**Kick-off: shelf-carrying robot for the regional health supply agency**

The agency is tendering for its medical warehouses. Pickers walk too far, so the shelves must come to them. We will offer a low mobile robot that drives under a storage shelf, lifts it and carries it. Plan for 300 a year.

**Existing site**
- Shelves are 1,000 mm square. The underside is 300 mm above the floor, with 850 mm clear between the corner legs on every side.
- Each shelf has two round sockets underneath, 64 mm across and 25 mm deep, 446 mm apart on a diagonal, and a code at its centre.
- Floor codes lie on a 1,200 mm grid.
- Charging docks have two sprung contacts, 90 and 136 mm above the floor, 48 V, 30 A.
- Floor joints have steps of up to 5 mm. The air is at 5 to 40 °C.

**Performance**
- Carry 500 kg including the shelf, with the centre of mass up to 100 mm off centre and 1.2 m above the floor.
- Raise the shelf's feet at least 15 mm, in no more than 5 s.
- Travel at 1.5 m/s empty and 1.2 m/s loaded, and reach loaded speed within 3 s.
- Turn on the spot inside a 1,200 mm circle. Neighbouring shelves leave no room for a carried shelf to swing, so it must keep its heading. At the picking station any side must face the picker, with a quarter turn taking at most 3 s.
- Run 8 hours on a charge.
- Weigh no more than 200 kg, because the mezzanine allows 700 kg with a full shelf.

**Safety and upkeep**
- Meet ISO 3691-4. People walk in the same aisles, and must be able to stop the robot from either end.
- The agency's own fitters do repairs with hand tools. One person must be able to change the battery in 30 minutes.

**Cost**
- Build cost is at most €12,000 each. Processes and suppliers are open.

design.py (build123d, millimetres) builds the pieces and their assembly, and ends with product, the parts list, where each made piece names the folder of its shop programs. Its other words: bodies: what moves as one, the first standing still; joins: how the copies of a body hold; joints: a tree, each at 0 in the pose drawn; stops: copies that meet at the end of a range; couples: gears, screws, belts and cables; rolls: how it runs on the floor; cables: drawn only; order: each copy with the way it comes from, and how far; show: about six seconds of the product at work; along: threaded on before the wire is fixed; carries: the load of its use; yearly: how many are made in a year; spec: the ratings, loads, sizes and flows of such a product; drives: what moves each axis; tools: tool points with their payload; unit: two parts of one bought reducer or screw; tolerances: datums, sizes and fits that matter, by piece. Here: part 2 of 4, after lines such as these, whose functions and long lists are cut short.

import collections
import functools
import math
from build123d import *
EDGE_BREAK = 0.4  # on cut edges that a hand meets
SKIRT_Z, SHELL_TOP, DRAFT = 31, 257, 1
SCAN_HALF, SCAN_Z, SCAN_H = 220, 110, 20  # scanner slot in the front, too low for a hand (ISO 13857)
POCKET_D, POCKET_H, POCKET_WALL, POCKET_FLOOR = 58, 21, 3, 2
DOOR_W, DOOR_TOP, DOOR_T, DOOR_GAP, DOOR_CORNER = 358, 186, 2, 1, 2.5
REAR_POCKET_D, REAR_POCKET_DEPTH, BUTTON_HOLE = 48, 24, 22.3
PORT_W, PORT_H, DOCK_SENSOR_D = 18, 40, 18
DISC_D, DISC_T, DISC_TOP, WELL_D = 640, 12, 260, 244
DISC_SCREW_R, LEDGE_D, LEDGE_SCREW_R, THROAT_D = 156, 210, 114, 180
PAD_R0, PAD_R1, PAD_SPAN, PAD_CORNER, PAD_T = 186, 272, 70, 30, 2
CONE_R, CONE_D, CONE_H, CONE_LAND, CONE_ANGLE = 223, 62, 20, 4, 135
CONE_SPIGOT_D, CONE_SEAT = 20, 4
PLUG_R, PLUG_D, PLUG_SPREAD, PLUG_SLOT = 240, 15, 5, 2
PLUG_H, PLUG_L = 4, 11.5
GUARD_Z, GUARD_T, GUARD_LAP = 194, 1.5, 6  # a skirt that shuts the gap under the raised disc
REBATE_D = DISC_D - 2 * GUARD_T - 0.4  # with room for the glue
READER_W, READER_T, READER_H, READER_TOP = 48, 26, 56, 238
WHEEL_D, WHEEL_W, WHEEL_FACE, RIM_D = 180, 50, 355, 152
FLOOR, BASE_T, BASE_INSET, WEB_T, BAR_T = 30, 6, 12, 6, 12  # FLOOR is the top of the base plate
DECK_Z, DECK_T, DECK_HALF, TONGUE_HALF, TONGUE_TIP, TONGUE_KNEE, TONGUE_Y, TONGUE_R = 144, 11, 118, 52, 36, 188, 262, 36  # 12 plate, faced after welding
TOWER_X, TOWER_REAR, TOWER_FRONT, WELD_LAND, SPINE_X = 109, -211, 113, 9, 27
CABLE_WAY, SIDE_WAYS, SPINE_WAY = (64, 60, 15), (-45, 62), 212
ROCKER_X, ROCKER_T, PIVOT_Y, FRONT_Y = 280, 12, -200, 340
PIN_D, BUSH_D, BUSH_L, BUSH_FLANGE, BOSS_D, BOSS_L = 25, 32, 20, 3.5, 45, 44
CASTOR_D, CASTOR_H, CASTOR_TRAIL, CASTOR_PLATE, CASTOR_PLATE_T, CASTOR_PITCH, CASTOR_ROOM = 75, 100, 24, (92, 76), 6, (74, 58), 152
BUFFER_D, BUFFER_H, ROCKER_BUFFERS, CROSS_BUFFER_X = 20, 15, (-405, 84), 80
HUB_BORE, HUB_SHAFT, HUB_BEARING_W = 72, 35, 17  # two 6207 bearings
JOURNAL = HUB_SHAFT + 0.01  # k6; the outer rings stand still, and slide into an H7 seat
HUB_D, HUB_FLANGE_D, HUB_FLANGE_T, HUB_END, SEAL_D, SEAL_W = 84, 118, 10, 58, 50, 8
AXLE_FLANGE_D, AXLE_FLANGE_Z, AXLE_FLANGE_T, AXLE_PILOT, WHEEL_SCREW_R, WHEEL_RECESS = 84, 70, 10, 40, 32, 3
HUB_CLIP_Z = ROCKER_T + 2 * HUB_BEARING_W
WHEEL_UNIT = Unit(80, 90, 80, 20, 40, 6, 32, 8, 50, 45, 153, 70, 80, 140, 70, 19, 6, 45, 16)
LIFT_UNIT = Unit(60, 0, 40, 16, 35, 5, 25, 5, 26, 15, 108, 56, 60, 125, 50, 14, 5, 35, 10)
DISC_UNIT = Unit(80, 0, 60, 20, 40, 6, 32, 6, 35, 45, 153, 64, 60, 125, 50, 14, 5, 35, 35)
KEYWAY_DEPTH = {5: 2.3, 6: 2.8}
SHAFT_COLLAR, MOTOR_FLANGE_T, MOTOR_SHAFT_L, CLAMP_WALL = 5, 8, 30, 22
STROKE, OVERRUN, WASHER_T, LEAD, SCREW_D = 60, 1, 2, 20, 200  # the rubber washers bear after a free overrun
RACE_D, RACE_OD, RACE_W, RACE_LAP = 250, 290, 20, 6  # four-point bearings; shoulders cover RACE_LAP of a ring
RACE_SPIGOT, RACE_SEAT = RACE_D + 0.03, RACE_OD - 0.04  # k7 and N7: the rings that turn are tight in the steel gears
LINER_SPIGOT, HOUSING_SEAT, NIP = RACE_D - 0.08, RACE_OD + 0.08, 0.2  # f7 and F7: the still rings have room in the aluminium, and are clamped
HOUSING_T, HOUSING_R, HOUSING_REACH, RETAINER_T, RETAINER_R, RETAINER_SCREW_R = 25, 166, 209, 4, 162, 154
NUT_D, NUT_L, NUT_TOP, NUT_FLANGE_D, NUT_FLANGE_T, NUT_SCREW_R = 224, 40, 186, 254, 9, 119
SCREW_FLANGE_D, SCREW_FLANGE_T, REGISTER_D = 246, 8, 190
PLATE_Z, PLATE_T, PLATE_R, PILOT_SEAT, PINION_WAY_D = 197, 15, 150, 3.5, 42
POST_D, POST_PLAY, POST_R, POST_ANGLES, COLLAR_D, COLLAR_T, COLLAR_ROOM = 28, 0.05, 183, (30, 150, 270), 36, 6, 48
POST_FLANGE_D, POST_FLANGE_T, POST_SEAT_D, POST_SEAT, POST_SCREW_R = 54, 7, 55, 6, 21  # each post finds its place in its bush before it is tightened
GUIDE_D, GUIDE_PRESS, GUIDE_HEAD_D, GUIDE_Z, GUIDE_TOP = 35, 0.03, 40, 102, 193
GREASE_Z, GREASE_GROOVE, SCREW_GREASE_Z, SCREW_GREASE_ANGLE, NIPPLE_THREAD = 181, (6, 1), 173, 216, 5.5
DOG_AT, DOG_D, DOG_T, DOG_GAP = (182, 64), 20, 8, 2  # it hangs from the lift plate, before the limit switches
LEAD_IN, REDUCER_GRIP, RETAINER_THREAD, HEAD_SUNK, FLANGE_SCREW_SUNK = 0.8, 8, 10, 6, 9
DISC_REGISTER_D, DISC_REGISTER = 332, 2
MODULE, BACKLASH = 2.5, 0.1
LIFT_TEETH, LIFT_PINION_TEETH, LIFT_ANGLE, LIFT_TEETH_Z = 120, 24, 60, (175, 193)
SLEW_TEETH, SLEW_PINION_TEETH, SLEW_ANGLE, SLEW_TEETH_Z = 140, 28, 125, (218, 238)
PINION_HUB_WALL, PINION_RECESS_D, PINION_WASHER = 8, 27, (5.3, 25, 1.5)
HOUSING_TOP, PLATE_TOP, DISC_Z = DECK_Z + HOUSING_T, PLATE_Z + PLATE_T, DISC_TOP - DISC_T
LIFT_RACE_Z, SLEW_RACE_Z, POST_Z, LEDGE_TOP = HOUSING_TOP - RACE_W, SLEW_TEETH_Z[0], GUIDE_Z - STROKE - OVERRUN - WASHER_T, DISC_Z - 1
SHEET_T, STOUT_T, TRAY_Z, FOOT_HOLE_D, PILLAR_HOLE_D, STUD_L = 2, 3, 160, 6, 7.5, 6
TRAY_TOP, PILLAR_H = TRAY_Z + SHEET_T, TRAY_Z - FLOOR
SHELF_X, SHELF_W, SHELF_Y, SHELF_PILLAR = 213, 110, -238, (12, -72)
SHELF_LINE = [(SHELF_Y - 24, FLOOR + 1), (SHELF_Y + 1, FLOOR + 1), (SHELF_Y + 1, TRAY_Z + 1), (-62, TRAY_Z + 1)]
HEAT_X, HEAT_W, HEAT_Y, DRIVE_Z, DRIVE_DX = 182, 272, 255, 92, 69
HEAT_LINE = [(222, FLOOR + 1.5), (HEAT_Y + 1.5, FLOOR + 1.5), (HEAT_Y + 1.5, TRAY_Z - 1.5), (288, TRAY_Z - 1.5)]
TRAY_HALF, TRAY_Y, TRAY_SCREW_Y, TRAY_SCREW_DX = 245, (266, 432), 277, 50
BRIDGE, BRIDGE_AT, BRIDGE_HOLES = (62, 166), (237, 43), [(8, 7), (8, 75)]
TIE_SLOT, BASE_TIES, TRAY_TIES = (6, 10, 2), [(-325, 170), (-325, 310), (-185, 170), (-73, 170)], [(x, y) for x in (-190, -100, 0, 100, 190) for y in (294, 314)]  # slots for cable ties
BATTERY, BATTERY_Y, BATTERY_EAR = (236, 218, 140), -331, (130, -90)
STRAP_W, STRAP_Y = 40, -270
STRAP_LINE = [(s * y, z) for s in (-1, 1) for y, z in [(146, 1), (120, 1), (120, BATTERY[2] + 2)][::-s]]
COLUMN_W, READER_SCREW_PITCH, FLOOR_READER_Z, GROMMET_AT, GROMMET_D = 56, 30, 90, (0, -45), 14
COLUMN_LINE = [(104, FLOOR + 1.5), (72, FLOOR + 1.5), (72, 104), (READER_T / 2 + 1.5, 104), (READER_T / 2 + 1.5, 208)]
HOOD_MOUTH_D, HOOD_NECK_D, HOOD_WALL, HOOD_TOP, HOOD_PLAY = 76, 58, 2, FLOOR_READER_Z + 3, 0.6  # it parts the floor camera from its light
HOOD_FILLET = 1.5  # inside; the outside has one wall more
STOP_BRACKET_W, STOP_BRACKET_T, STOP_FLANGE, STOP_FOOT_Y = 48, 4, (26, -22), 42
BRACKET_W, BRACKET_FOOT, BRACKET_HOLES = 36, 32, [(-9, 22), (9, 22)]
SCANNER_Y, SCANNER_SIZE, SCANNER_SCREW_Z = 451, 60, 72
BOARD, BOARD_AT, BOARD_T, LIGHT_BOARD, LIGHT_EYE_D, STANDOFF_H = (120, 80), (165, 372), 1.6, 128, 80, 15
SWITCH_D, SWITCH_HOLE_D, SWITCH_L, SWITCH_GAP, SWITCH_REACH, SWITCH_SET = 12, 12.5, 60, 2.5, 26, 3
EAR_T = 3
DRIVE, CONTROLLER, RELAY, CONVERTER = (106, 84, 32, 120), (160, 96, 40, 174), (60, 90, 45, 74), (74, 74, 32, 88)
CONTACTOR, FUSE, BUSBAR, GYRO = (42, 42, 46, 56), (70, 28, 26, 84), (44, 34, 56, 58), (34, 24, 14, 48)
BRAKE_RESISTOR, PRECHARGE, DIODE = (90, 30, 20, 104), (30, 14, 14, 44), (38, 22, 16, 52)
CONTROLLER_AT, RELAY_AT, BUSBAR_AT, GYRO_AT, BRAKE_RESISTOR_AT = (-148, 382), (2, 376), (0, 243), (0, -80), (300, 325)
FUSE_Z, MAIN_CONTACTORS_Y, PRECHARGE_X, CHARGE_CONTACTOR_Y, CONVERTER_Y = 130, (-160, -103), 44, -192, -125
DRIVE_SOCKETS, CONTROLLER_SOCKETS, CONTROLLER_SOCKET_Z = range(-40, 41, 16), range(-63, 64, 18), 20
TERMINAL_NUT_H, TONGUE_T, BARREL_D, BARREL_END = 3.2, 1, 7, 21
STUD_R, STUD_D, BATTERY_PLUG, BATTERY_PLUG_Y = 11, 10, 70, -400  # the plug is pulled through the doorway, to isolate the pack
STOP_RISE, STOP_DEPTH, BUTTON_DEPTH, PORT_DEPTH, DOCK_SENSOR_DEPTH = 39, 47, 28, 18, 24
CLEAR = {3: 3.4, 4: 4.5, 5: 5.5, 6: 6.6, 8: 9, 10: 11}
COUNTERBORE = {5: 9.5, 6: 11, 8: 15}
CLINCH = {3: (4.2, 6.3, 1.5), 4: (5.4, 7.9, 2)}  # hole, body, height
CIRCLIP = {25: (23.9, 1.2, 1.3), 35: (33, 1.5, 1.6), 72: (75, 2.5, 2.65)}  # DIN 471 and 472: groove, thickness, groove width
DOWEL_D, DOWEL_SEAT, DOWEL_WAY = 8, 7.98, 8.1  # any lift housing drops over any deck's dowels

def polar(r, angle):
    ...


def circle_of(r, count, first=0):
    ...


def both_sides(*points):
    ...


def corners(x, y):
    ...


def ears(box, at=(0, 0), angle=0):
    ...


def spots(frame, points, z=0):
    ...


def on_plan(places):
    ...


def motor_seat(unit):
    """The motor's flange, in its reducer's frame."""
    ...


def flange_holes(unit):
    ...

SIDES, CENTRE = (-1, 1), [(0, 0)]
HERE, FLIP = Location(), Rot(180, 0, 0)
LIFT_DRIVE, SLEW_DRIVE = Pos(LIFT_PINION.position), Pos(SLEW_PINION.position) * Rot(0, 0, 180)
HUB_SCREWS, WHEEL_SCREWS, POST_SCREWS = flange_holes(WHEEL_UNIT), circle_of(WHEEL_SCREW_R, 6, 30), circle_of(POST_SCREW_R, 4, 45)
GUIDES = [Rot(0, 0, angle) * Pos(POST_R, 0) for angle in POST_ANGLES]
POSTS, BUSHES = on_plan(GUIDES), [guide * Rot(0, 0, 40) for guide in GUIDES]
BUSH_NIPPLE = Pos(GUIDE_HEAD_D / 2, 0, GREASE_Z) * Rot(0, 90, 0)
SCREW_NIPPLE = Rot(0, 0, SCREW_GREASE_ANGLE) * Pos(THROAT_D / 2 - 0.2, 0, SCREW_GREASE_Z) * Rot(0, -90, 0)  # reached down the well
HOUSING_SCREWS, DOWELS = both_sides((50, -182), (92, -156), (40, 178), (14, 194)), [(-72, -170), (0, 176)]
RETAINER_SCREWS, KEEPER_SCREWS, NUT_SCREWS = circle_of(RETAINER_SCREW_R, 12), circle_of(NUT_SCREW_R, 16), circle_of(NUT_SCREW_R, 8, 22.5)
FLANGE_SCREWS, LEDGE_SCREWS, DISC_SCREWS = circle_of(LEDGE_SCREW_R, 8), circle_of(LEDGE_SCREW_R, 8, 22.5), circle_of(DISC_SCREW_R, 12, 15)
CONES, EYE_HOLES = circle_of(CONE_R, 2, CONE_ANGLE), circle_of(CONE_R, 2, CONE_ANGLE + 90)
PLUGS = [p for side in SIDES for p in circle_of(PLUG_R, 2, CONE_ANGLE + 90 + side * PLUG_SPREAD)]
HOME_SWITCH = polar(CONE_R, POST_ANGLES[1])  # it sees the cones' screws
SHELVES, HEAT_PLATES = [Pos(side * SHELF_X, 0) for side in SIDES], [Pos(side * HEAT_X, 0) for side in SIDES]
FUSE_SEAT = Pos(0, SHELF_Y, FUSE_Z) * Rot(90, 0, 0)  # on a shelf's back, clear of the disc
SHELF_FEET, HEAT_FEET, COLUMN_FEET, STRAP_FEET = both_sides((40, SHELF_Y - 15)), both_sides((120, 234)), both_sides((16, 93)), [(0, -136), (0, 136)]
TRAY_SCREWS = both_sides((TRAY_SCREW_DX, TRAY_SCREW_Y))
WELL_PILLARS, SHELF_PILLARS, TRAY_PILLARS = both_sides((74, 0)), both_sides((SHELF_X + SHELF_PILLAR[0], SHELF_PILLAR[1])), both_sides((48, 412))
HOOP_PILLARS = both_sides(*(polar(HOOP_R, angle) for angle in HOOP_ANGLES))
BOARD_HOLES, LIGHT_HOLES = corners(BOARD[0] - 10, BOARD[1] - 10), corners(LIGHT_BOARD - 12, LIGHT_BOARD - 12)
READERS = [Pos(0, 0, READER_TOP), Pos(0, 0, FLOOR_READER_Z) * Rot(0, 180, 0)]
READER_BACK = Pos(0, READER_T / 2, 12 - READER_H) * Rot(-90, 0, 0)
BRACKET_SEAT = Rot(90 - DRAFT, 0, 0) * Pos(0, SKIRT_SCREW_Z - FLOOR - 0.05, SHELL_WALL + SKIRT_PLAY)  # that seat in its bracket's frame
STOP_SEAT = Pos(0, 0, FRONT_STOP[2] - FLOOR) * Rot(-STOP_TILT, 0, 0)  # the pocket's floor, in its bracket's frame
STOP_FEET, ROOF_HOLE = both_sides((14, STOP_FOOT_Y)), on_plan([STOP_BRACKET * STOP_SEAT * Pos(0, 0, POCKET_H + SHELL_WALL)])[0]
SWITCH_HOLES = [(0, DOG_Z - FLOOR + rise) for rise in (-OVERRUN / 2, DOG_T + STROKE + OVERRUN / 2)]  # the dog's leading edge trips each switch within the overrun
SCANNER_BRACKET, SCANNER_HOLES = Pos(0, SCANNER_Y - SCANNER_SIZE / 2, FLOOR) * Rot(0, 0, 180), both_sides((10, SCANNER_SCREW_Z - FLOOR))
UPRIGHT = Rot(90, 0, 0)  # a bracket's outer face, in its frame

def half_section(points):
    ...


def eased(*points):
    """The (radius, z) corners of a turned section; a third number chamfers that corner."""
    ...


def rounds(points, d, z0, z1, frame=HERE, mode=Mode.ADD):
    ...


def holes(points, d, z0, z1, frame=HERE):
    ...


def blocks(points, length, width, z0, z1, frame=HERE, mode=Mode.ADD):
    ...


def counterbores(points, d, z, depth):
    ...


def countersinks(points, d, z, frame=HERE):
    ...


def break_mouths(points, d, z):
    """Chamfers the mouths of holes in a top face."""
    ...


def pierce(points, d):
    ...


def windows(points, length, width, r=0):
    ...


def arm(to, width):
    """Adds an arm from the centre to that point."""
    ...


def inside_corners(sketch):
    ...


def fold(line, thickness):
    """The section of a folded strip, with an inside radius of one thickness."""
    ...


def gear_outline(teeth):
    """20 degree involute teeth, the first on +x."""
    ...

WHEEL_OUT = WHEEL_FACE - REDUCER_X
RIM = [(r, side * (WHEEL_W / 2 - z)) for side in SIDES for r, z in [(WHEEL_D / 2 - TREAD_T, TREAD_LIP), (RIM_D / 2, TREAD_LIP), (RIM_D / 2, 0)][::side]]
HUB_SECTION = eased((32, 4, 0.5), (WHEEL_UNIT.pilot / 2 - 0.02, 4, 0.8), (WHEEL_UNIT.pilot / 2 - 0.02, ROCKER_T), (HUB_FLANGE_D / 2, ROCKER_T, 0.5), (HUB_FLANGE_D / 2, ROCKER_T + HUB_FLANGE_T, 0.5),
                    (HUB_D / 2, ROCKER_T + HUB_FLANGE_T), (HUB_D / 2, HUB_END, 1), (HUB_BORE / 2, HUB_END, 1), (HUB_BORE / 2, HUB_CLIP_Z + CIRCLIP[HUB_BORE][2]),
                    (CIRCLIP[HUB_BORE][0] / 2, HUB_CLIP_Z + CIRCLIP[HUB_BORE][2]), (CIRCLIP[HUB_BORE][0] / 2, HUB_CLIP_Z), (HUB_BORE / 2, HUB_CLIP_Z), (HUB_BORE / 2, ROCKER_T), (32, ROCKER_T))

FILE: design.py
AXLE_CLIP_Z = ROCKER_T - CIRCLIP[HUB_SHAFT][2]
AXLE_SECTION = eased((WHEEL_UNIT.shaft / 2, 6, 0.8), (JOURNAL / 2, 6, 1), (JOURNAL / 2, AXLE_CLIP_Z), (CIRCLIP[HUB_SHAFT][0] / 2, AXLE_CLIP_Z), (CIRCLIP[HUB_SHAFT][0] / 2, ROCKER_T), (JOURNAL / 2, ROCKER_T),
                     (JOURNAL / 2, HUB_CLIP_Z), (SEAL_D / 2, HUB_CLIP_Z, 2), (SEAL_D / 2, AXLE_FLANGE_Z - AXLE_FLANGE_T), (AXLE_FLANGE_D / 2, AXLE_FLANGE_Z - AXLE_FLANGE_T, 0.5), (AXLE_FLANGE_D / 2, AXLE_FLANGE_Z, 0.5),
                     (AXLE_PILOT / 2 - 0.02, AXLE_FLANGE_Z), (AXLE_PILOT / 2 - 0.02, AXLE_FLANGE_Z + 7, 1), (WHEEL_UNIT.shaft / 2 + 3, AXLE_FLANGE_Z + 7, 0.5), (WHEEL_UNIT.shaft / 2 + 3, HUB_CLIP_Z + 2), (WHEEL_UNIT.shaft / 2, HUB_CLIP_Z + 2))
WHEEL_SECTION = eased((RIM_D / 2 - 3, WHEEL_OUT - WHEEL_W, 1), *((r, z + WHEEL_OUT - WHEEL_W / 2) for r, z in RIM), (46, WHEEL_OUT), (43, WHEEL_OUT - WHEEL_RECESS),
                      (AXLE_PILOT / 2, WHEEL_OUT - WHEEL_RECESS), (AXLE_PILOT / 2, AXLE_FLANGE_Z, 1), (RIM_D / 2 - 4, AXLE_FLANGE_Z, 3))


def keyway(unit, z0, z1):
    """A DIN 6885 keyway in a hub."""
    depth = unit.shaft / 2 + KEYWAY_DEPTH[unit.key]
    blocks([(depth / 2, 0)], depth, unit.key, z0, z1, mode=Mode.SUBTRACT)


def make_hub_housing():
    with BuildPart() as hub:
        revolve(half_section(HUB_SECTION), Axis.Z)
        holes(HUB_SCREWS, CLEAR[8], 0, HUB_END)
    return hub.part


def make_axle():
    with BuildPart() as axle:
        revolve(half_section(AXLE_SECTION), Axis.Z)
        keyway(WHEEL_UNIT, 0, WHEEL_OUT)
        holes(WHEEL_SCREWS, 8, 0, AXLE_FLANGE_Z)
    return axle.part


def make_wheel_centre():
    with BuildPart() as wheel:
        revolve(half_section(WHEEL_SECTION), Axis.Z)
        holes(WHEEL_SCREWS, CLEAR[8], 0, WHEEL_OUT)
    return wheel.part


def make_tread():
    with BuildPart() as tread:
        with BuildSketch(Plane.XZ) as section:
            with BuildLine():
                crown = ThreePointArc((WHEEL_D / 2 - 1.5, -WHEEL_W / 2), (WHEEL_D / 2, 0), (WHEEL_D / 2 - 1.5, WHEEL_W / 2))
                Polyline(crown @ 0, *RIM, crown @ 1)
            make_face()
            fillet(section.vertices().group_by(Axis.X)[-1], 3)
        revolve(axis=Axis.Z)
    return tread.part


# ---------------------------------------------------------------- lift
NUT_SEAT = NUT_TOP - NUT_FLANGE_T
LIFT_TIP_R, SLEW_TIP_R = MODULE * (LIFT_TEETH / 2 + 1), MODULE * (SLEW_TEETH / 2 + 1)
LIFT_GEAR_SECTION = eased((NUT_D / 2, LIFT_RACE_Z + NIP, 0.5), (RACE_SPIGOT / 2, LIFT_RACE_Z + NIP, 1), (RACE_SPIGOT / 2, HOUSING_TOP), (RACE_D / 2 + RACE_LAP, HOUSING_TOP), (RACE_D / 2 + 2 * RACE_LAP, LIFT_TEETH_Z[0]),
                          (LIFT_TIP_R, LIFT_TEETH_Z[0]), (LIFT_TIP_R, LIFT_TEETH_Z[1]), (NUT_FLANGE_D / 2 + 10, LIFT_TEETH_Z[1]), (NUT_FLANGE_D / 2 + 1, NUT_SEAT + 6), (NUT_FLANGE_D / 2 + 1, NUT_SEAT), (NUT_D / 2, NUT_SEAT, 1))
HOUSING_SECTION = eased((RACE_OD / 2 - RACE_LAP, DECK_Z), (HOUSING_REACH, DECK_Z), (HOUSING_REACH, HOUSING_TOP), (RETAINER_R + 1.5, HOUSING_TOP), (RETAINER_R + 0.5, HOUSING_TOP - NIP),
                        (HOUSING_SEAT / 2, HOUSING_TOP - NIP, LEAD_IN), (HOUSING_SEAT / 2, LIFT_RACE_Z), (RACE_OD / 2 - RACE_LAP, LIFT_RACE_Z))
GUIDE_R, GUIDE_TAIL_R, GUIDE_CLIP_Z = (GUIDE_D + GUIDE_PRESS) / 2, GUIDE_D / 2 - 0.05, DECK_Z - CIRCLIP[GUIDE_D][2]  # the tail drops freely through the seat
GUIDE_SECTION = eased((POST_D / 2, GUIDE_Z, 0.5), (GUIDE_TAIL_R, GUIDE_Z, 0.5), (GUIDE_TAIL_R, GUIDE_CLIP_Z), (CIRCLIP[GUIDE_D][0] / 2, GUIDE_CLIP_Z), (CIRCLIP[GUIDE_D][0] / 2, DECK_Z), (GUIDE_R, DECK_Z),
                      (GUIDE_R, HOUSING_TOP), (GUIDE_HEAD_D / 2, HOUSING_TOP), (GUIDE_HEAD_D / 2, GUIDE_TOP, 1), (POST_D / 2, GUIDE_TOP, 1),
                      *((POST_D / 2 + depth, GREASE_Z - side * GREASE_GROOVE[0] / 2) for side in SIDES for depth in (GREASE_GROOVE[1], 0)[::side]))
POST_TOP, POST_NECK_Z, POST_SHANK_R = PLATE_Z + POST_SEAT, PLATE_Z + POST_SEAT - POST_FLANGE_T, (POST_D - POST_PLAY) / 2
POST_SECTION = eased((0, POST_Z), (POST_SHANK_R, POST_Z, 1), (POST_SHANK_R, POST_NECK_Z, 1), (POST_FLANGE_D / 2, POST_NECK_Z), (POST_FLANGE_D / 2, POST_TOP, 0.5), (0, POST_TOP))
POST_THREAD = 18


def make_lift_housing():
    with BuildPart() as housing:
        revolve(half_section(HOUSING_SECTION), Axis.Z)
        with BuildSketch(Plane.XY.offset(DECK_Z)) as outline:
            Circle(HOUSING_R)
            for post in POSTS[:2]:
                arm(post, 54)
            arm(on_plan([LIFT_DRIVE])[0], LIFT_UNIT.frame + 12)
            with Locations((0, -160)):
                Rectangle(216, 102)
            with Locations((-TONGUE_HALF, 0)):
                Rectangle(TONGUE_HALF + TOWER_X, TONGUE_Y, align=Align.MIN)
            fillet([v for v in inside_corners(outline.sketch_local) if Vector(v).length < HOUSING_REACH], 9)
        extrude(amount=HOUSING_T, mode=Mode.INTERSECT)
        with Locations(*spots(HERE, POSTS, HOUSING_TOP)):
            CounterSinkHole(GUIDE_D / 2, GUIDE_D / 2 + LEAD_IN, counter_sink_angle=90)
        holes(CENTRE, LIFT_UNIT.pilot, 0, HOUSING_T, LIFT_DRIVE)
        counterbores(on_plan(spots(LIFT_DRIVE, flange_holes(LIFT_UNIT))), LIFT_UNIT.bolt, HOUSING_TOP, HOUSING_T - REDUCER_GRIP)
        holes(HOUSING_SCREWS, CLEAR[10], DECK_Z, HOUSING_TOP)
        holes(DOWELS, DOWEL_WAY, DECK_Z, HOUSING_TOP)
        holes(RETAINER_SCREWS, 4, HOUSING_TOP, HOUSING_TOP - RETAINER_THREAD)
    return housing.part


def make_bearing_retainer():
    with BuildPart() as retainer:
        with BuildSketch():
            Circle(RETAINER_R)
            Circle(RACE_OD / 2 - RACE_LAP, mode=Mode.SUBTRACT)
        extrude(amount=RETAINER_T)
        countersinks(RETAINER_SCREWS, 4, RETAINER_T)
    return retainer.part


def make_bearing_keeper():
    with BuildPart() as keeper:
        with BuildSketch():
            Circle(RACE_D / 2 + RACE_LAP)
            Circle(NUT_D / 2 + 0.5, mode=Mode.SUBTRACT)
        extrude(amount=RETAINER_T)
        countersinks(KEEPER_SCREWS, 4, RETAINER_T)
    return keeper.part


def make_lift_gear():
    with BuildPart() as gear:
        revolve(half_section([(min(r, LIFT_TIP_R - 3 * MODULE), z) for r, z in LIFT_GEAR_SECTION]), Axis.Z)
        holes(NUT_SCREWS, 5, NUT_SEAT, NUT_SEAT - 10)
        holes(KEEPER_SCREWS, 4, LIFT_RACE_Z, LIFT_RACE_Z + RETAINER_THREAD)
        with BuildSketch(Plane.XY.offset(LIFT_TEETH_Z[0])):
            add(gear_outline(LIFT_TEETH))
            Circle(LIFT_TIP_R - 4 * MODULE, mode=Mode.SUBTRACT)
        extrude(amount=LIFT_TEETH_Z[1] - LIFT_TEETH_Z[0])
    return gear.part


def pinion_floor(unit):
    """The end washer bears here, just past the shaft's end."""
    return unit.shaft_l + 0.5


def pinion_section(unit, teeth, gear_z, face_z):
    """The blank, measured from the reducer's face; it is 1 wider than its gear each way."""
    low, high, tip_r, bore_r = gear_z[0] - face_z - 1, gear_z[1] - face_z + 1, MODULE * (teeth / 2 + 1), unit.shaft / 2
    return eased((bore_r, SHAFT_COLLAR, 0.5), (bore_r + PINION_HUB_WALL, SHAFT_COLLAR, 1), (bore_r + PINION_HUB_WALL, low), (tip_r, low), (tip_r, high),
                 (PINION_RECESS_D / 2, high, 0.5), (PINION_RECESS_D / 2, pinion_floor(unit)), (bore_r, pinion_floor(unit)))


LIFT_PINION_SECTION, SLEW_PINION_SECTION = pinion_section(LIFT_UNIT, LIFT_PINION_TEETH, LIFT_TEETH_Z, DECK_Z), pinion_section(DISC_UNIT, SLEW_PINION_TEETH, SLEW_TEETH_Z, PLATE_Z)


def pinion(unit, section, teeth):
    with BuildPart() as wheel:
        revolve(half_section([(r + 1 if r > unit.shaft / 2 + PINION_HUB_WALL else r, z) for r, z in section]), Axis.Z)
        extrude(gear_outline(teeth), 60, dir=(0, 0, 1), mode=Mode.INTERSECT)
        keyway(unit, 0, pinion_floor(unit))
    return wheel.part


def make_lift_pinion():
    return pinion(LIFT_UNIT, LIFT_PINION_SECTION, LIFT_PINION_TEETH)


def make_slew_pinion():
    return pinion(DISC_UNIT, SLEW_PINION_SECTION, SLEW_PINION_TEETH)


def make_guide_bush():
    with BuildPart() as bush:
        revolve(half_section(GUIDE_SECTION), Axis.Z)
        holes(CENTRE, 6, 0, -GUIDE_HEAD_D / 4, BUSH_NIPPLE)
    return bush.part


def make_guide_post():
    with BuildPart() as post:
        revolve(half_section(POST_SECTION), Axis.Z)
        holes(CENTRE, 6, POST_Z, POST_Z + POST_THREAD)
        holes(POST_SCREWS, 6, POST_NECK_Z, POST_TOP)
    return post.part


def make_stop_collar():
    with BuildPart() as collar:
        rounds(CENTRE, COLLAR_D, 0, COLLAR_T)
        countersinks(CENTRE, 6, COLLAR_T)
    return collar.part


def make_buffer_washer():
    with BuildPart() as washer:
        rounds(CENTRE, COLLAR_D, 0, WASHER_T)
        holes(CENTRE, POST_D + 2, 0, WASHER_T)
    return washer.part


def make_switch_dog():
    with BuildPart() as dog:
        rounds(CENTRE, DOG_D, 0, DOG_T)
        holes(CENTRE, CLEAR[6], 0, DOG_T)
    return dog.part


def make_lift_plate():
    with BuildPart() as plate:
        with BuildSketch(Plane.XY.offset(PLATE_Z)) as outline:
            Circle(PLATE_R)
            for end, width in (*((post, 76) for post in POSTS), (HOME_SWITCH, 32), (DOG_AT, 24), (on_plan([SLEW_DRIVE])[0], DISC_UNIT.frame + 12)):
                arm(end, width)
            fillet(inside_corners(outline.sketch_local), 9)
        extrude(amount=PLATE_T)
        holes(CENTRE, REGISTER_D, PLATE_Z, PLATE_TOP)
        holes(CENTRE, DISC_UNIT.pilot, 0, PILOT_SEAT, SLEW_DRIVE)
        holes(CENTRE, PINION_WAY_D, 0, PLATE_T, SLEW_DRIVE)
        holes(POSTS, POST_SEAT_D, PLATE_Z, PLATE_Z + POST_SEAT)
        for guide in GUIDES:
            holes(POST_SCREWS, CLEAR[6], PLATE_Z, PLATE_TOP, guide)
        counterbores(on_plan(spots(SLEW_DRIVE, flange_holes(DISC_UNIT))), DISC_UNIT.bolt, PLATE_TOP, PLATE_T - REDUCER_GRIP)
        counterbores(FLANGE_SCREWS, 8, PLATE_TOP, FLANGE_SCREW_SUNK)
        holes([*LEDGE_SCREWS, DOG_AT], 6, PLATE_Z, PLATE_TOP)
        holes([HOME_SWITCH], SWITCH_HOLE_D, PLATE_Z, PLATE_TOP)
    return plate.part


# ---------------------------------------------------------------- slewing ring and disc
SLEW_RACE_TOP = SLEW_RACE_Z + RACE_W
LINER_SECTION = eased((THROAT_D / 2, PLATE_TOP - 8, EDGE_BREAK), (REGISTER_D / 2 - 0.04, PLATE_TOP - 8, 1), (REGISTER_D / 2 - 0.04, PLATE_TOP), (RACE_D / 2 + RACE_LAP, PLATE_TOP), (RACE_D / 2 + RACE_LAP, SLEW_RACE_Z), (LINER_SPIGOT / 2, SLEW_RACE_Z),
                      (LINER_SPIGOT / 2, SLEW_RACE_TOP - 3.3, 1), (LEDGE_D / 2, SLEW_RACE_TOP - 3.3, EDGE_BREAK), (LEDGE_D / 2, PLATE_TOP + 4), (THROAT_D / 2, PLATE_TOP + 4, 1))
LEDGE_SECTION = eased((LEDGE_D / 2, SLEW_RACE_TOP - 3, EDGE_BREAK), (RACE_D / 2 - 0.1, SLEW_RACE_TOP - 3, 0.8), (RACE_D / 2 - 0.1, SLEW_RACE_TOP), (RACE_D / 2 + RACE_LAP, SLEW_RACE_TOP), (RACE_D / 2 + RACE_LAP, LEDGE_TOP, 0.5), (LEDGE_D / 2, LEDGE_TOP, 1))
SLEW_GEAR_SECTION = eased((RACE_SEAT / 2, SLEW_RACE_Z + NIP, 0.8), (SLEW_TIP_R, SLEW_RACE_Z + NIP), (SLEW_TIP_R, SLEW_RACE_TOP), (DISC_REGISTER_D / 2 - 0.08, SLEW_RACE_TOP), (DISC_REGISTER_D / 2 - 0.08, DISC_Z + DISC_REGISTER, 0.8),
                          (RACE_OD / 2 - RACE_LAP, DISC_Z + DISC_REGISTER, 0.5), (RACE_OD / 2 - RACE_LAP, SLEW_RACE_TOP), (RACE_SEAT / 2, SLEW_RACE_TOP))
CONE_SECTION = eased((0, 0.5 - CONE_SEAT), (CONE_SPIGOT_D / 2 - 0.05, 0.5 - CONE_SEAT, 0.5), (CONE_SPIGOT_D / 2 - 0.05, 0), (CONE_D / 2, 0), (CONE_D / 2, CONE_LAND), (CONE_D / 2 - 3, CONE_LAND + 3), (2, CONE_H), (0, CONE_H))
CONE_THREAD = 10


def make_well_liner():
    with BuildPart() as liner:
        revolve(half_section(LINER_SECTION), Axis.Z)
        holes(LEDGE_SCREWS, CLEAR[6], PLATE_TOP, SLEW_RACE_TOP)
    return liner.part


def make_ledge_ring():
    with BuildPart() as ring:
        revolve(half_section(LEDGE_SECTION), Axis.Z)
        counterbores(LEDGE_SCREWS, 6, LEDGE_TOP, HEAD_SUNK)
        break_mouths(LEDGE_SCREWS, COUNTERBORE[6], LEDGE_TOP)
        holes(FLANGE_SCREWS, 4, SLEW_RACE_Z, LEDGE_TOP)  # tapped, to jack the ring off
    return ring.part


def make_slew_gear():
    with BuildPart() as gear:
        revolve(half_section([(min(r, SLEW_TIP_R - 3 * MODULE), z) for r, z in SLEW_GEAR_SECTION]), Axis.Z)
        holes(DISC_SCREWS, 6, DISC_Z + DISC_REGISTER, DISC_Z - 12)
        holes(RETAINER_SCREWS, 4, SLEW_RACE_Z, SLEW_RACE_Z + RETAINER_THREAD)
        with BuildSketch(Plane.XY.offset(SLEW_RACE_TOP)):
            add(gear_outline(SLEW_TEETH))
            Circle(SLEW_TIP_R - 4 * MODULE, mode=Mode.SUBTRACT)
        extrude(amount=NIP - RACE_W)
    return gear.part


def make_finger_guard():
    with BuildPart() as guard:
        with BuildSketch(Plane.XY.offset(GUARD_Z)):
            Circle(DISC_D / 2)
            Circle(DISC_D / 2 - GUARD_T, mode=Mode.SUBTRACT)
        extrude(amount=DISC_Z + GUARD_LAP - GUARD_Z)
    return guard.part


def make_disc():
    with BuildPart() as disc:
        with BuildSketch(Plane.XY.offset(DISC_Z)):
            Circle(DISC_D / 2)
            Circle(WELL_D / 2, mode=Mode.SUBTRACT)
        extrude(amount=DISC_T)
        holes(CONES, CONE_SPIGOT_D, DISC_TOP, DISC_TOP - CONE_SEAT)
        chamfer(disc.edges().group_by(Axis.Z)[-1], LEAD_IN)
        holes(CENTRE, DISC_REGISTER_D, DISC_Z, DISC_Z + DISC_REGISTER)
        chamfer(disc.edges().filter_by(GeomType.CIRCLE).group_by(Axis.Z)[1].sort_by(SortBy.RADIUS)[0], EDGE_BREAK)  # the well's lower edge
        add(Pos(0, 0, DISC_Z) * make_ring(REBATE_D, DISC_D + 2, GUARD_LAP), mode=Mode.SUBTRACT)
        counterbores(DISC_SCREWS, 6, DISC_TOP, HEAD_SUNK)
        countersinks([(x, -y) for x, y in CONES], 8, -DISC_Z, FLIP)
        holes(EYE_HOLES, 10, DISC_Z, DISC_TOP)  # tapped for lifting eyes
        holes(PLUGS, PLUG_D, DISC_TOP, DISC_TOP - PLUG_H)
        holes(PLUGS, 8, DISC_Z, DISC_TOP)  # the slew pinion is greased through them
        for points, d in ((DISC_SCREWS, COUNTERBORE[6]), (EYE_HOLES, 10), (PLUGS, PLUG_D)):
            break_mouths(points, d, DISC_TOP)
    return disc.part


def make_pad():
    with BuildPart() as pad:
        with BuildSketch() as outline:
            Circle(PAD_R1)
            Circle(PAD_R0, mode=Mode.SUBTRACT)
            Polygon((0, 0), polar(DISC_D, -PAD_SPAN / 2), polar(DISC_D, PAD_SPAN / 2), align=None, mode=Mode.INTERSECT)
            fillet(outline.vertices(), PAD_CORNER)
        extrude(amount=PAD_T)
    return pad.part


def make_locating_cone():
    with BuildPart() as cone:
        revolve(half_section(CONE_SECTION), Axis.Z)
        holes(CENTRE, 8, -CONE_SEAT, CONE_THREAD)
    return cone.part


PLUG_SECTION = eased((0, -PLUG_L), (4, -PLUG_L, 0.8), (4, -PLUG_H - 2), (3.1, -PLUG_H - 2), (3.1, -PLUG_H), (PLUG_D / 2 - 0.1, -PLUG_H), (PLUG_D / 2 - 0.1, 0), (0, 0))


def make_disc_plug():
    with BuildPart() as plug:
        revolve(half_section(PLUG_SECTION), Axis.Z)
        blocks(CENTRE, PLUG_D, PLUG_SLOT, 0, -PLUG_SLOT, mode=Mode.SUBTRACT)
    return plug.part


# ---------------------------------------------------------------- trays, brackets and boards
def make_power_shelf():
    """One shelf for both sides, with the holes of either."""
    with BuildPart() as shelf:
        extrude(fold(SHELF_LINE, SHEET_T), SHELF_W / 2, both=True)
        holes(SHELF_FEET, FOOT_HOLE_D, FLOOR, FLOOR + SHEET_T)
        holes(both_sides(SHELF_PILLAR), PILLAR_HOLE_D, TRAY_Z, TRAY_TOP)
        contactors = [p for y in (*MAIN_CONTACTORS_Y, CHARGE_CONTACTOR_Y) for p in ears(CONTACTOR, (0, y))]
        precharge = [p for y in MAIN_CONTACTORS_Y for p in ears(PRECHARGE, (PRECHARGE_X, y), 90)]
        holes(contactors + precharge + ears(CONVERTER, (0, CONVERTER_Y))[1:], CLINCH[4][0], TRAY_Z, TRAY_TOP)
        holes(ears(FUSE), CLINCH[4][0], 0, -SHEET_T, FUSE_SEAT)
    return shelf.part


def make_drive_plate():
    with BuildPart() as plate:
        extrude(fold(HEAT_LINE, STOUT_T), HEAT_W / 2, both=True)
        holes(HEAT_FEET, FOOT_HOLE_D, FLOOR, FLOOR + STOUT_T)
        holes(TRAY_SCREWS, CLINCH[4][0], TRAY_Z - STOUT_T, TRAY_Z)
        holes([p for side in SIDES for p in ears(DRIVE, (side * DRIVE_DX, DRIVE_Z))], CLINCH[4][0], -HEAT_Y, -HEAT_Y - STOUT_T, UPRIGHT)
    return plate.part


def make_control_tray():
    with BuildPart() as tray:
        with BuildSketch():
            with Locations((0, sum(TRAY_Y) / 2)):
                RectangleRounded(2 * TRAY_HALF, TRAY_Y[1] - TRAY_Y[0], 5)
            pierce(on_plan(p for plate in HEAT_PLATES for p in spots(plate, TRAY_SCREWS)), CLEAR[5])
            pierce(TRAY_PILLARS, PILLAR_HOLE_D)
            windows([place * Rot(0, 0, 90) for place in spots(HERE, TRAY_TIES)], *TIE_SLOT)
            pierce([(x, y) for x, y in HOOP_PILLARS if y > TRAY_Y[0]], 14)
            pierce(ears(CONTROLLER, CONTROLLER_AT) + ears(RELAY, RELAY_AT), CLINCH[4][0])
            pierce(on_plan(spots(Pos(*BOARD_AT), BOARD_HOLES)), CLINCH[3][0])
        extrude(amount=SHEET_T)
    return tray.part


def make_harness_bridge():
    with BuildPart() as bridge:
        with BuildSketch():
            RectangleRounded(*BRIDGE, 5)
            pierce(BRIDGE_HOLES, PILLAR_HOLE_D)
            windows(both_sides(*((BRIDGE[0] / 2 - 6, y) for y in (-60, 0, 60))), 3, 8, 1)  # for cable ties
        extrude(amount=SHEET_T / 2, both=True)
    return bridge.part


def make_battery_strap():
    with BuildPart() as strap:
        extrude(fold(STRAP_LINE, SHEET_T), STRAP_W / 2, both=True)
        holes(STRAP_FEET, FOOT_HOLE_D, 0, SHEET_T)
    return strap.part


def make_camera_column():
    with BuildPart() as column:
        extrude(fold(COLUMN_LINE, STOUT_T), COLUMN_W / 2, both=True)
        holes(COLUMN_FEET, CLEAR[5], FLOOR, FLOOR + STOUT_T)
        for reader in READERS:
            holes(both_sides((READER_SCREW_PITCH / 2, 0)), 3, 0, STOUT_T, reader * READER_BACK)
    return column.part


def bracket_line(height, tilt=0):
    """An angle whose outer face rises from y = 0, with its foot toward +y."""
    slope = math.tan(math.radians(tilt))
    return [(BRACKET_FOOT, SHEET_T / 2), (SHEET_T / 2 * (1 + slope), SHEET_T / 2), (SHEET_T / 2 + height * slope, height)]


SHELL_BRACKET_LINE, SWITCH_BRACKET_LINE, SCANNER_BRACKET_LINE = bracket_line(32, DRAFT), bracket_line(118), bracket_line(56)


def bracket(line, points, d, face=UPRIGHT):
    with BuildPart() as angle:
        extrude(fold(line, SHEET_T), BRACKET_W / 2, both=True)
        holes(BRACKET_HOLES, FOOT_HOLE_D, 0, SHEET_T)
        holes(points, d, 1, -8, face)
    return angle.part


def make_shell_bracket():
    return bracket(SHELL_BRACKET_LINE, CENTRE, CLINCH[4][0], BRACKET_SEAT)


def make_switch_bracket():
    with BuildPart() as angle:
        add(bracket(SWITCH_BRACKET_LINE, SWITCH_HOLES, SWITCH_D))
        with BuildSketch(Plane.XZ):  # slots, to set each switch
            with Locations(*SWITCH_HOLES):
                SlotCenterToCenter(2 * SWITCH_SET, SWITCH_HOLE_D, rotation=90)
        extrude(amount=-SHEET_T, mode=Mode.SUBTRACT)
    return angle.part


STOP_KNEE, STOP_TIP = (tuple((STOP_SEAT * Pos(0, y, -POCKET_FLOOR - STOP_BRACKET_T / 2)).position)[1:] for y in STOP_FLANGE)
STOP_BRACKET_LINE = [(STOP_FOOT_Y + 8, STOP_BRACKET_T / 2), (STOP_KNEE[0], STOP_BRACKET_T / 2), STOP_KNEE, STOP_TIP]


def make_stop_bracket():
    """It leads the blow on the front stop button into the base plate."""
    with BuildPart() as stand:
        extrude(fold(STOP_BRACKET_LINE, STOP_BRACKET_T), STOP_BRACKET_W / 2, both=True)
        holes(STOP_FEET, FOOT_HOLE_D, 0, STOP_BRACKET_T)
        holes(CENTRE, BUTTON_HOLE, 0, -2 * STOP_BRACKET_T, STOP_SEAT)
    return stand.part


def make_scanner_bracket():
    return bracket(SCANNER_BRACKET_LINE, SCANNER_HOLES, CLEAR[4])


def make_well_floor():
    with BuildPart() as floor:
        with BuildSketch():
            Circle(THROAT_D / 2 - 3)
            windows([(0, COLUMN_LINE[-1][0])], COLUMN_W + 3, STOUT_T + 3, 1)
            pierce([GROMMET_AT], GROMMET_D)
            pierce(WELL_PILLARS, PILLAR_HOLE_D)
        extrude(amount=SHEET_T)
    return floor.part


def make_well_seal():
    """A mat that closes round the column and wipes the screw's bore."""
    with BuildPart() as seal:
        with BuildSketch():
            Circle(THROAT_D / 2 - 0.1)
            windows([(0, COLUMN_LINE[-1][0])], COLUMN_W, STOUT_T)
            pierce([GROMMET_AT], GROMMET_D + 4)
            pierce(WELL_PILLARS, COUNTERBORE[6])
        extrude(amount=SHEET_T)
    return seal.part


def hood_outside():
    mouth, neck, seat = HOOD_MOUTH_D / 2 + HOOD_WALL, HOOD_NECK_D / 2 + HOOD_WALL, FLOOR + SHEET_T
    with BuildPart() as form:
        revolve(half_section([(0, FLOOR), (mouth, FLOOR), (mouth, seat), (mouth + 1.5, seat), (mouth + 1.5, seat + 2), (neck, HOOD_TOP), (0, HOOD_TOP)]), Axis.Z)
        fillet(form.edges().sort_by(Axis.Z)[-1], HOOD_FILLET + HOOD_WALL)
    return form.part


def make_camera_hood():
    mouth, ceiling = HOOD_MOUTH_D / 2, HOOD_TOP - HOOD_WALL
    with BuildPart() as hollow:
        revolve(half_section([(0, FLOOR), (mouth, FLOOR), (mouth - 0.2, FLOOR + SHEET_T + 9), (HOOD_NECK_D / 2, ceiling), (0, ceiling)]), Axis.Z)
        fillet(hollow.edges().sort_by(Axis.Z)[-1], HOOD_FILLET)
    with BuildPart() as hood:
        add(hood_outside())
        add(hollow.part, mode=Mode.SUBTRACT)
        with BuildSketch():
            RectangleRounded(READER_W + HOOD_PLAY, READER_T + HOOD_PLAY, 2)
        extrude(amount=HOOD_TOP, mode=Mode.SUBTRACT)
    return hood.part


def make_floor_window():
    """An opal ring under the LEDs; the camera looks through its open middle."""
    with BuildPart() as window:
        with BuildSketch():
            RectangleRounded(LIGHT_BOARD, LIGHT_BOARD, 4)
            pierce(CENTRE, HOOD_MOUTH_D + 2 * HOOD_WALL + 0.4)
            pierce(LIGHT_HOLES, 3.8)
        extrude(amount=SHEET_T)
    return window.part

def make_light_board():
    with BuildPart() as board:
        with BuildSketch():
            Rectangle(LIGHT_BOARD, LIGHT_BOARD)
            pierce(CENTRE, LIGHT_EYE_D)
            pierce(LIGHT_HOLES, 3.2)
        extrude(amount=BOARD_T)
    return board.part


def make_panel_board():
    with BuildPart() as board:
        with BuildSketch():
            Rectangle(*BOARD)
            pierce(BOARD_HOLES, 3.2)
        extrude(amount=BOARD_T)
    return board.part


# ---------------------------------------------------------------- bought drive parts
@functools.cache
def make_ring(bore, outside, width):
    """A washer, seal or bearing ring on z = 0."""
    with BuildPart() as ring:
        rounds(CENTRE, outside, 0, width)
        holes(CENTRE, bore, 0, width)
    return ring.part


def make_race(bore, outside, width, outer):
    """One ring of a sealed ball bearing; the row of balls goes with the inner ring."""
    middle, ball = (bore + outside) / 4, 0.28 * width
    with BuildPart() as race:
        add(make_ring(2 * middle + 5, outside, width) if outer else make_ring(bore, 2 * middle - 5, width))
        chamfer(race.edges().filter_by(GeomType.CIRCLE), 0.8)
        with Locations((0, 0, width / 2)):
            Torus(middle, ball + 0.03 * outer, mode=Mode.SUBTRACT if outer else Mode.ADD)
        if not outer:
            with Locations((0, 0, 1), (0, 0, width - 2)):
                add(make_ring(2 * middle - 6, 2 * middle + 4.8, 1))  # seals
    return race.part


def clamp_seat(unit):
    """The screw across the slit of the input hub, in the motor's frame."""
    return Pos(unit.motor_shaft / 2 + 4.5, -4.5, 19) * UPRIGHT


def make_reducer_case(unit):
    seat = motor_seat(unit)
    with BuildPart() as case:
        rounds(CENTRE, unit.frame, 0, -unit.length)
        chamfer(case.edges().sort_by(Axis.Z)[0], 3)
        rounds(CENTRE, unit.pilot - 0.04, 0, 3)
        chamfer(case.edges().sort_by(Axis.Z)[-1], 0.5)
        if unit.flange:
            with BuildSketch():
                RectangleRounded(unit.flange, unit.flange, 8)
            extrude(amount=-12)
        rounds(CENTRE, 0.7 * unit.motor, 0, unit.neck, seat)
        with BuildSketch(Plane(seat)):
            RectangleRounded(unit.motor, unit.motor, 4)
        extrude(amount=12)
        holes(CENTRE, unit.shaft + 5.1, 3, 15 - unit.length)
        holes(CENTRE, 0.75 * unit.frame + 1, -18, unit.frame - unit.length)  # planet stages
        holes(CENTRE, unit.motor_pilot, 0, 4, seat)
        holes(CENTRE, unit.motor_shaft + CLAMP_WALL + 0.1, 0, unit.neck, seat)
        holes(CENTRE, 8, 0, 40, seat * clamp_seat(unit))
        holes(flange_holes(unit), unit.bolt, 0, -12)
        holes(circle_of(unit.motor_bolt_r, 4, 45), unit.motor_bolt, 0, 12, seat)
    return case.part


def key_seat(unit):
    return Plane((unit.shaft / 2 + KEYWAY_DEPTH[unit.key] - 0.3 - unit.key, 0, (SHAFT_COLLAR + unit.shaft_l) / 2), (0, 0, 1), (1, 0, 0))


def make_key(unit, tight=0):
    with BuildPart() as key:
        with BuildSketch(key_seat(unit)):
            SlotOverall(unit.key_l, unit.key - tight)
        extrude(amount=unit.key)
    return key.part


def make_reducer_output(unit):
    with BuildPart() as output:
        rounds(CENTRE, unit.shaft - 0.02, 0, unit.shaft_l)  # h7
        chamfer(output.edges().sort_by(Axis.Z)[-1], 0.8)
        rounds(CENTRE, unit.shaft + 5, SHAFT_COLLAR, 16 - unit.length)
        rounds(CENTRE, 0.75 * unit.frame, -18.1, unit.frame - unit.length + 0.1)  # planet carrier
        add(make_key(unit, 0.02), mode=Mode.SUBTRACT)  # P9 seat
        holes(CENTRE, 5, unit.shaft_l, unit.shaft_l - 13)
    return output.part


def make_reducer_input(unit):
    """The clamping hub with its bevel pinion, in the motor's frame."""
    with BuildPart() as hub:
        rounds(CENTRE, unit.motor_shaft + CLAMP_WALL, 6, unit.neck - unit.shaft / 2 - 3)
        chamfer(hub.edges().sort_by(Axis.Z)[-1], 6)
        holes(CENTRE, unit.motor_shaft, 0, MOTOR_SHAFT_L + 1)
        blocks([(20, 0)], 40, 1.5, 0, MOTOR_SHAFT_L, mode=Mode.SUBTRACT)
        for d, z0, z1 in ((7.6, 0, 20), (CLEAR[4], 0, -5), (4, -5, -20)):
            holes(CENTRE, d, z0, z1, clamp_seat(unit))
    return hub.part


def make_servo(unit):
    side, bolts = unit.motor, circle_of(unit.motor_bolt_r, 4, 45)
    with BuildPart() as servo:
        with BuildSketch():
            RectangleRounded(side, side, 4)
        extrude(amount=-unit.motor_l)
        chamfer(servo.edges().group_by(Axis.Z)[0], 3)
        blocks(corners(side, side), 0.37 * side, 0.37 * side, -MOTOR_FLANGE_T, -unit.motor_l, mode=Mode.SUBTRACT)
        rounds(CENTRE, unit.motor_pilot - 0.04, 0, 3)
        for z in servo_plugs(unit):
            blocks([(side / 2 + 6, 0)], 12, 22, z - 9, z + 9)
        holes(bolts, CLEAR[unit.motor_bolt], 0, -MOTOR_FLANGE_T)
        holes(CENTRE, unit.motor_shaft + 0.1, 3, 12 - unit.motor_l)
        holes(CENTRE, 0.52 * side + 1, -15.9, -72.1)
    return servo.part


def servo_plugs(unit):
    """Along the motor: the plug for windings and brake, and the encoder's."""
    return (48 - unit.motor_l, 18 - unit.motor_l)


def make_servo_rotor(unit):
    with BuildPart() as rotor:
        rounds(CENTRE, unit.motor_shaft, MOTOR_SHAFT_L, 13 - unit.motor_l)
        chamfer(rotor.edges().sort_by(Axis.Z)[-1], 0.8)
        rounds(CENTRE, 0.52 * unit.motor, -16, -72)
    return rotor.part


def make_ball_screw():
    bottom = NUT_TOP - NUT_L - STROKE - OVERRUN
    with BuildPart() as groove:
        with BuildSketch(Plane.XZ):
            with Locations((SCREW_D / 2 + 0.8, 0)):
                Circle(3.3)
        sweep(path=Wire([Edge.make_helix(LEAD, LEAD / 2, SCREW_D / 2)]), is_frenet=True)
    with BuildPart() as screw:
        revolve(half_section(eased((THROAT_D / 2, bottom), (SCREW_D / 2, bottom, 1), (SCREW_D / 2, PLATE_Z - SCREW_FLANGE_T), (SCREW_FLANGE_D / 2, PLATE_Z - SCREW_FLANGE_T), (SCREW_FLANGE_D / 2, PLATE_Z),
                                   (REGISTER_D / 2 - 0.04, PLATE_Z), (REGISTER_D / 2 - 0.04, PLATE_Z + 6, 1), (THROAT_D / 2, PLATE_Z + 6))), Axis.Z)
        holes(FLANGE_SCREWS, 8, PLATE_Z, PLATE_Z - SCREW_FLANGE_T)
        holes(NUT_SCREWS, COUNTERBORE[6], PLATE_Z, PLATE_Z - SCREW_FLANGE_T)  # the nut's screws pass here
        for k in range(9):
            for start in (90, 270):
                add(Pos(0, 0, bottom + 6 + k * LEAD / 2) * Rot(0, 0, start) * groove.part, mode=Mode.SUBTRACT)
        holes(CENTRE, 6, 0, -NIPPLE_THREAD - 1, SCREW_NIPPLE)
        holes(CENTRE, 2, 0, THROAT_D - SCREW_D, SCREW_NIPPLE)  # grease way into the nut
    return screw.part


def make_ball_nut():
    with BuildPart() as nut:
        rounds(CENTRE, NUT_D - 0.06, NUT_TOP - NUT_L, NUT_TOP)
        chamfer(nut.edges().sort_by(Axis.Z)[0], 1)
        rounds(CENTRE, NUT_FLANGE_D, NUT_SEAT, NUT_TOP)
        holes(CENTRE, SCREW_D + 0.2, 0, NUT_TOP)
        counterbores(NUT_SCREWS, 5, NUT_TOP, 5)
    return nut.part


def make_pivot_bush():
    with BuildPart() as bush:
        rounds(CENTRE, BUSH_D + 0.05, 0, BUSH_FLANGE - BUSH_L)  # s7
        rounds(CENTRE, 39, 0, BUSH_FLANGE)
        holes(CENTRE, PIN_D, BUSH_FLANGE, -BUSH_L)
    return bush.part


def make_grease_nipple(angled=False):
    """DIN 71412 M6: form A, or form C with its head along x."""
    across, height, head = (9, 12.5, Pos(4.5, 0, 8) * Rot(0, 90, 0)) if angled else (7, 3, Pos(0, 0, 3))
    with BuildPart() as cone:
        revolve(half_section([(0, 0), (3, 0), (2.45, 1.4), (2.45, 2.8), (3.25, 3.8), (3.25, 4.9), (1.6, 7.5), (0, 7.5)]), Axis.Z)
    with BuildPart() as nipple:
        with BuildSketch():
            RegularPolygon(across / 2, 6, major_radius=False, rotation=30)
        extrude(amount=height)
        rounds(CENTRE, 6, 0, -NIPPLE_THREAD)
        add(head * cone.part)
    return nipple.part


def make_buffer():
    with BuildPart() as buffer:
        rounds(CENTRE, BUFFER_D, 0, BUFFER_H)
        rounds(CENTRE, 6, 0, -BASE_T)
    return buffer.part


def make_grommet():
    with BuildPart() as grommet:
        rounds(CENTRE, GROMMET_D + 4, -2, SHEET_T + 2)
        add(make_ring(GROMMET_D, 2 * GROMMET_D, SHEET_T), mode=Mode.SUBTRACT)
        holes(CENTRE, GROMMET_D - 4, -2, SHEET_T + 2)
    return grommet.part


def make_edge_guard():
    with BuildPart() as guard:
        for outer, inner, half, mode in ((3, -1.5, WEB_T / 2 + 1.5, Mode.ADD), (4, 0, WEB_T / 2, Mode.SUBTRACT)):
            with BuildSketch():
                RectangleRounded(CABLE_WAY[0] + 2 * outer, CABLE_WAY[1] + 2 * outer, CABLE_WAY[2] + outer)
                windows(CENTRE, CABLE_WAY[0] + 2 * inner, CABLE_WAY[1] + 2 * inner, CABLE_WAY[2] + inner)
            extrude(amount=half, both=True, mode=mode)
    return guard.part


def make_castor_plate():
    with BuildPart() as plate:
        with BuildSketch():
            RectangleRounded(*CASTOR_PLATE, 8)
            pierce(corners(*CASTOR_PITCH), CLEAR[8])
        extrude(amount=-CASTOR_PLATE_T)
        rounds(CENTRE, 62, 0, -14)
        rounds(CENTRE, 16, 0, -19)  # king pin
        rounds(CENTRE, 24, -17, -19)
    return plate.part


def make_castor_fork():
    axle = (-CASTOR_TRAIL, CASTOR_D / 2 - CASTOR_H)
    with BuildPart() as fork:
        rounds(CENTRE, 62, -14.05, -22)
        with BuildSketch(Plane.YZ):
            Polygon((-28, -22), (axle[0] - 13, axle[1]), (axle[0] + 13, axle[1]), (24, -22), align=None)
            with Locations(axle):
                Circle(14)
            pierce([axle], 12.1)
        extrude(amount=6.9, both=True)
        holes(CENTRE, 16.1, 0, -19)
        holes(CENTRE, 24.4, -16.95, -19.2)
    return fork.part


def make_castor_wheel():
    with BuildPart() as wheel:
        for side in SIDES:
            rounds(CENTRE, CASTOR_D, 7 * side, 29 * side)
        fillet(wheel.edges().filter_by(GeomType.CIRCLE), 3)
        for side in SIDES:
            holes(CENTRE, 52, 26 * side, 29 * side)
        Cylinder(6, 56)
    return wheel.part


# ---------------------------------------------------------------- bought electrics
def make_box(box):
    """A case on a base with two screw ears."""
    length, width, height, pitch = box
    with BuildPart() as case:
        with BuildSketch():
            RectangleRounded(length, width, 3)
        extrude(amount=height)
        chamfer(case.edges().group_by(Axis.Z)[-1], 1)
        with BuildSketch():
            RectangleRounded(pitch + 10, min(width, 24), 3)
            pierce(ears(box), 5)
        extrude(amount=EAR_T)
    return case.part


def make_servo_drive():
    with BuildPart() as drive:
        add(make_box(DRIVE))
        blocks([(x, 0) for x in range(-42, 43, 12)], 6, DRIVE[1] - 16, DRIVE[2] - 4, DRIVE[2], mode=Mode.SUBTRACT)
        blocks([(x, DRIVE[1] / 2 + 3) for x in DRIVE_SOCKETS], 13, 6, 6, 26)
    return drive.part


def make_controller():
    with BuildPart() as controller:
        add(make_box(CONTROLLER))
        blocks([(x, 0) for x in range(-66, 67, 12)], 6, 80, CONTROLLER[2] - 6, CONTROLLER[2], mode=Mode.SUBTRACT)
        blocks([(x, -CONTROLLER[1] / 2) for x in CONTROLLER_SOCKETS], 14, 4, CONTROLLER_SOCKET_Z - 8, CONTROLLER_SOCKET_Z + 8)
        rounds(both_sides((35, 22)), 9, -CONTROLLER[1] / 2, -CONTROLLER[1] / 2 - 30, UPRIGHT)  # antennas
    return controller.part


def make_safety_relay():
    with BuildPart() as relay:
        add(make_box(RELAY))
        blocks([(0, side * (RELAY[1] / 2 + 2)) for side in SIDES], 54, 4, 3, 25)  # plug-in terminals
    return relay.part


def make_converter():
    with BuildPart() as converter:
        add(make_box(CONVERTER))
        blocks([(x, 0) for x in range(-28, 29, 8)], 4, CONVERTER[1], CONVERTER[2] - 8, CONVERTER[2], mode=Mode.SUBTRACT)
    return converter.part


def make_contactor():
    with BuildPart() as contactor:
        with BuildSketch():
            SlotOverall(CONTACTOR[3] + 12, 20)
            pierce(ears(CONTACTOR), 5)
        extrude(amount=EAR_T)
        rounds(CENTRE, CONTACTOR[0], 0, CONTACTOR[2])
        rounds(circle_of(STUD_R, 2, 90), STUD_D, CONTACTOR[2], CONTACTOR[2] + 10)
        blocks(CENTRE, 30, 2, CONTACTOR[2], CONTACTOR[2] + 12)
    return contactor.part


def make_battery():
    length, width, height = BATTERY
    with BuildPart() as battery:
        with BuildSketch():
            RectangleRounded(length, width, 6)
        extrude(amount=height)
        fillet(battery.edges().group_by(Axis.Z)[-1], 3)
        blocks([(0, BATTERY_EAR[1])], 2 * BATTERY_EAR[0] + 20, 26, 0, EAR_T)
        holes(both_sides(BATTERY_EAR), FOOT_HOLE_D, 0, EAR_T)
        blocks([(0, BATTERY_PLUG_Y - BATTERY_Y)], BATTERY_PLUG, BATTERY_PLUG, height, height + 14)  # keyed plugs
        blocks([(0, -width / 2)], 100, 24, height - 32, height - 10, mode=Mode.SUBTRACT)  # grip
    return battery.part


def make_cable_lug():
    with BuildPart() as lug:
        rounds(CENTRE, 9.5, 0, TONGUE_T)
        blocks([(6, 0)], 12, 5, 0, TONGUE_T)
        rounds([(0, BARREL_D / 2 + 0.2)], BARREL_D, 8, BARREL_END, Plane.YZ.location)
        holes(CENTRE, 4.3, 0, TONGUE_T)
    return lug.part


def make_reader():
    """Its window lies at z = 0."""
    with BuildPart() as reader:
        with BuildSketch():
            RectangleRounded(READER_W, READER_T, 2)
        extrude(amount=-READER_H)
        with BuildSketch():
            RectangleRounded(READER_W - 8, READER_T - 8, 2)
        extrude(amount=-3, mode=Mode.SUBTRACT)
        rounds(CENTRE, 12, -3, -1)
        rounds(both_sides((13, 0)), 6, -3, -2)
        rounds(CENTRE, 12, -READER_H, -READER_H - 8)
        holes(both_sides((READER_SCREW_PITCH / 2, 0)), CLEAR[3], 0, -READER_T, READER_BACK)
    return reader.part


def make_scanner():
    """In its bracket's frame."""
    middle, beam = [(0, -SCANNER_SIZE / 2)], SCAN_Z - FLOOR
    with BuildPart() as scanner:
        blocks(middle, SCANNER_SIZE, SCANNER_SIZE, beam - 66, beam - 16)
        fillet(scanner.edges().filter_by(Axis.Z), 6)
        with Locations((*middle[0], beam)):
            Cone(26, 22, 32)
        holes(SCANNER_HOLES, 4, 0, 8, UPRIGHT)
    return scanner.part


def make_proximity_switch():
    with BuildPart() as switch:
        rounds(CENTRE, SWITCH_D, 0, -SWITCH_L)
        chamfer(switch.edges().filter_by(GeomType.CIRCLE), 0.6)
    return switch.part


def make_stop_body():
    with BuildPart() as body:
        rounds(CENTRE, 29.5, 0, 11)
        fillet(body.edges().sort_by(Axis.Z)[-1], 1.2)
        rounds(CENTRE, 22, 0, -13)
        holes(CENTRE, 18.3, 5, 11)
    return body.part


def make_stop_head():
    with BuildPart() as head:
        with Locations((0, 0, 29.5)):
            Cone(20, 18.5, 19)
        fillet(head.edges().filter_by(GeomType.CIRCLE), 2.5)
        rounds(CENTRE, 18, 10.2, 21)
        with BuildSketch(Plane.XY.offset(STOP_RISE)):  # arrows that show the way to turn
            for angle in (0, 120, 240):
                SlotArc(Edge.make_circle(11, start_angle=angle, end_angle=angle + 85), 2)
        extrude(amount=-0.7, mode=Mode.SUBTRACT)
    return head.part


def make_stop_contacts():
    with BuildPart() as contacts:
        blocks(CENTRE, 29.5, 29.5, -13, -19)
        blocks(both_sides((5, 0)), 9.7, 38, -19, -STOP_DEPTH)
    return contacts.part


def make_panel_device(d, bezel, depth):
    """A button or sensor with a threaded barrel behind a flat bezel."""
    with BuildPart() as device:
        rounds(CENTRE, bezel, 0, 2)
        chamfer(device.edges().sort_by(Axis.Z)[-1], 1)
        rounds(CENTRE, d, 0, -depth)
        holes(CENTRE, d - 3, 0, 2)
    return device.part


def make_button_cap():
    with BuildPart() as cap:
        rounds(CENTRE, 19, 0, 1.5)
        rounds(CENTRE, 11, 0, 2.2)
    return cap.part


def make_service_port():
    with BuildPart() as port:
        with BuildSketch():
            RectangleRounded(PORT_W + 3, PORT_H + 3, 1.5)
        extrude(amount=2)
        blocks(CENTRE, PORT_W, PORT_H, 0, -PORT_DEPTH)
        with BuildSketch(Plane.YZ):  # snap barbs
            for side in SIDES:
                Polygon(*[(side * PORT_H / 2, -DOOR_T - 0.1), (side * PORT_H / 2, -8), (side * (PORT_H / 2 + 0.7), -DOOR_T - 0.1)][::side], align=None)
        extrude(amount=4, both=True)
        blocks([(0, side * (PORT_H / 2 - 1.8)) for side in SIDES], PORT_W, 1.4, 0, -PORT_DEPTH + 2, mode=Mode.SUBTRACT)
        blocks([(0, -9), (0, 9)], 11, 11, 2, -10, mode=Mode.SUBTRACT)
    return port.part
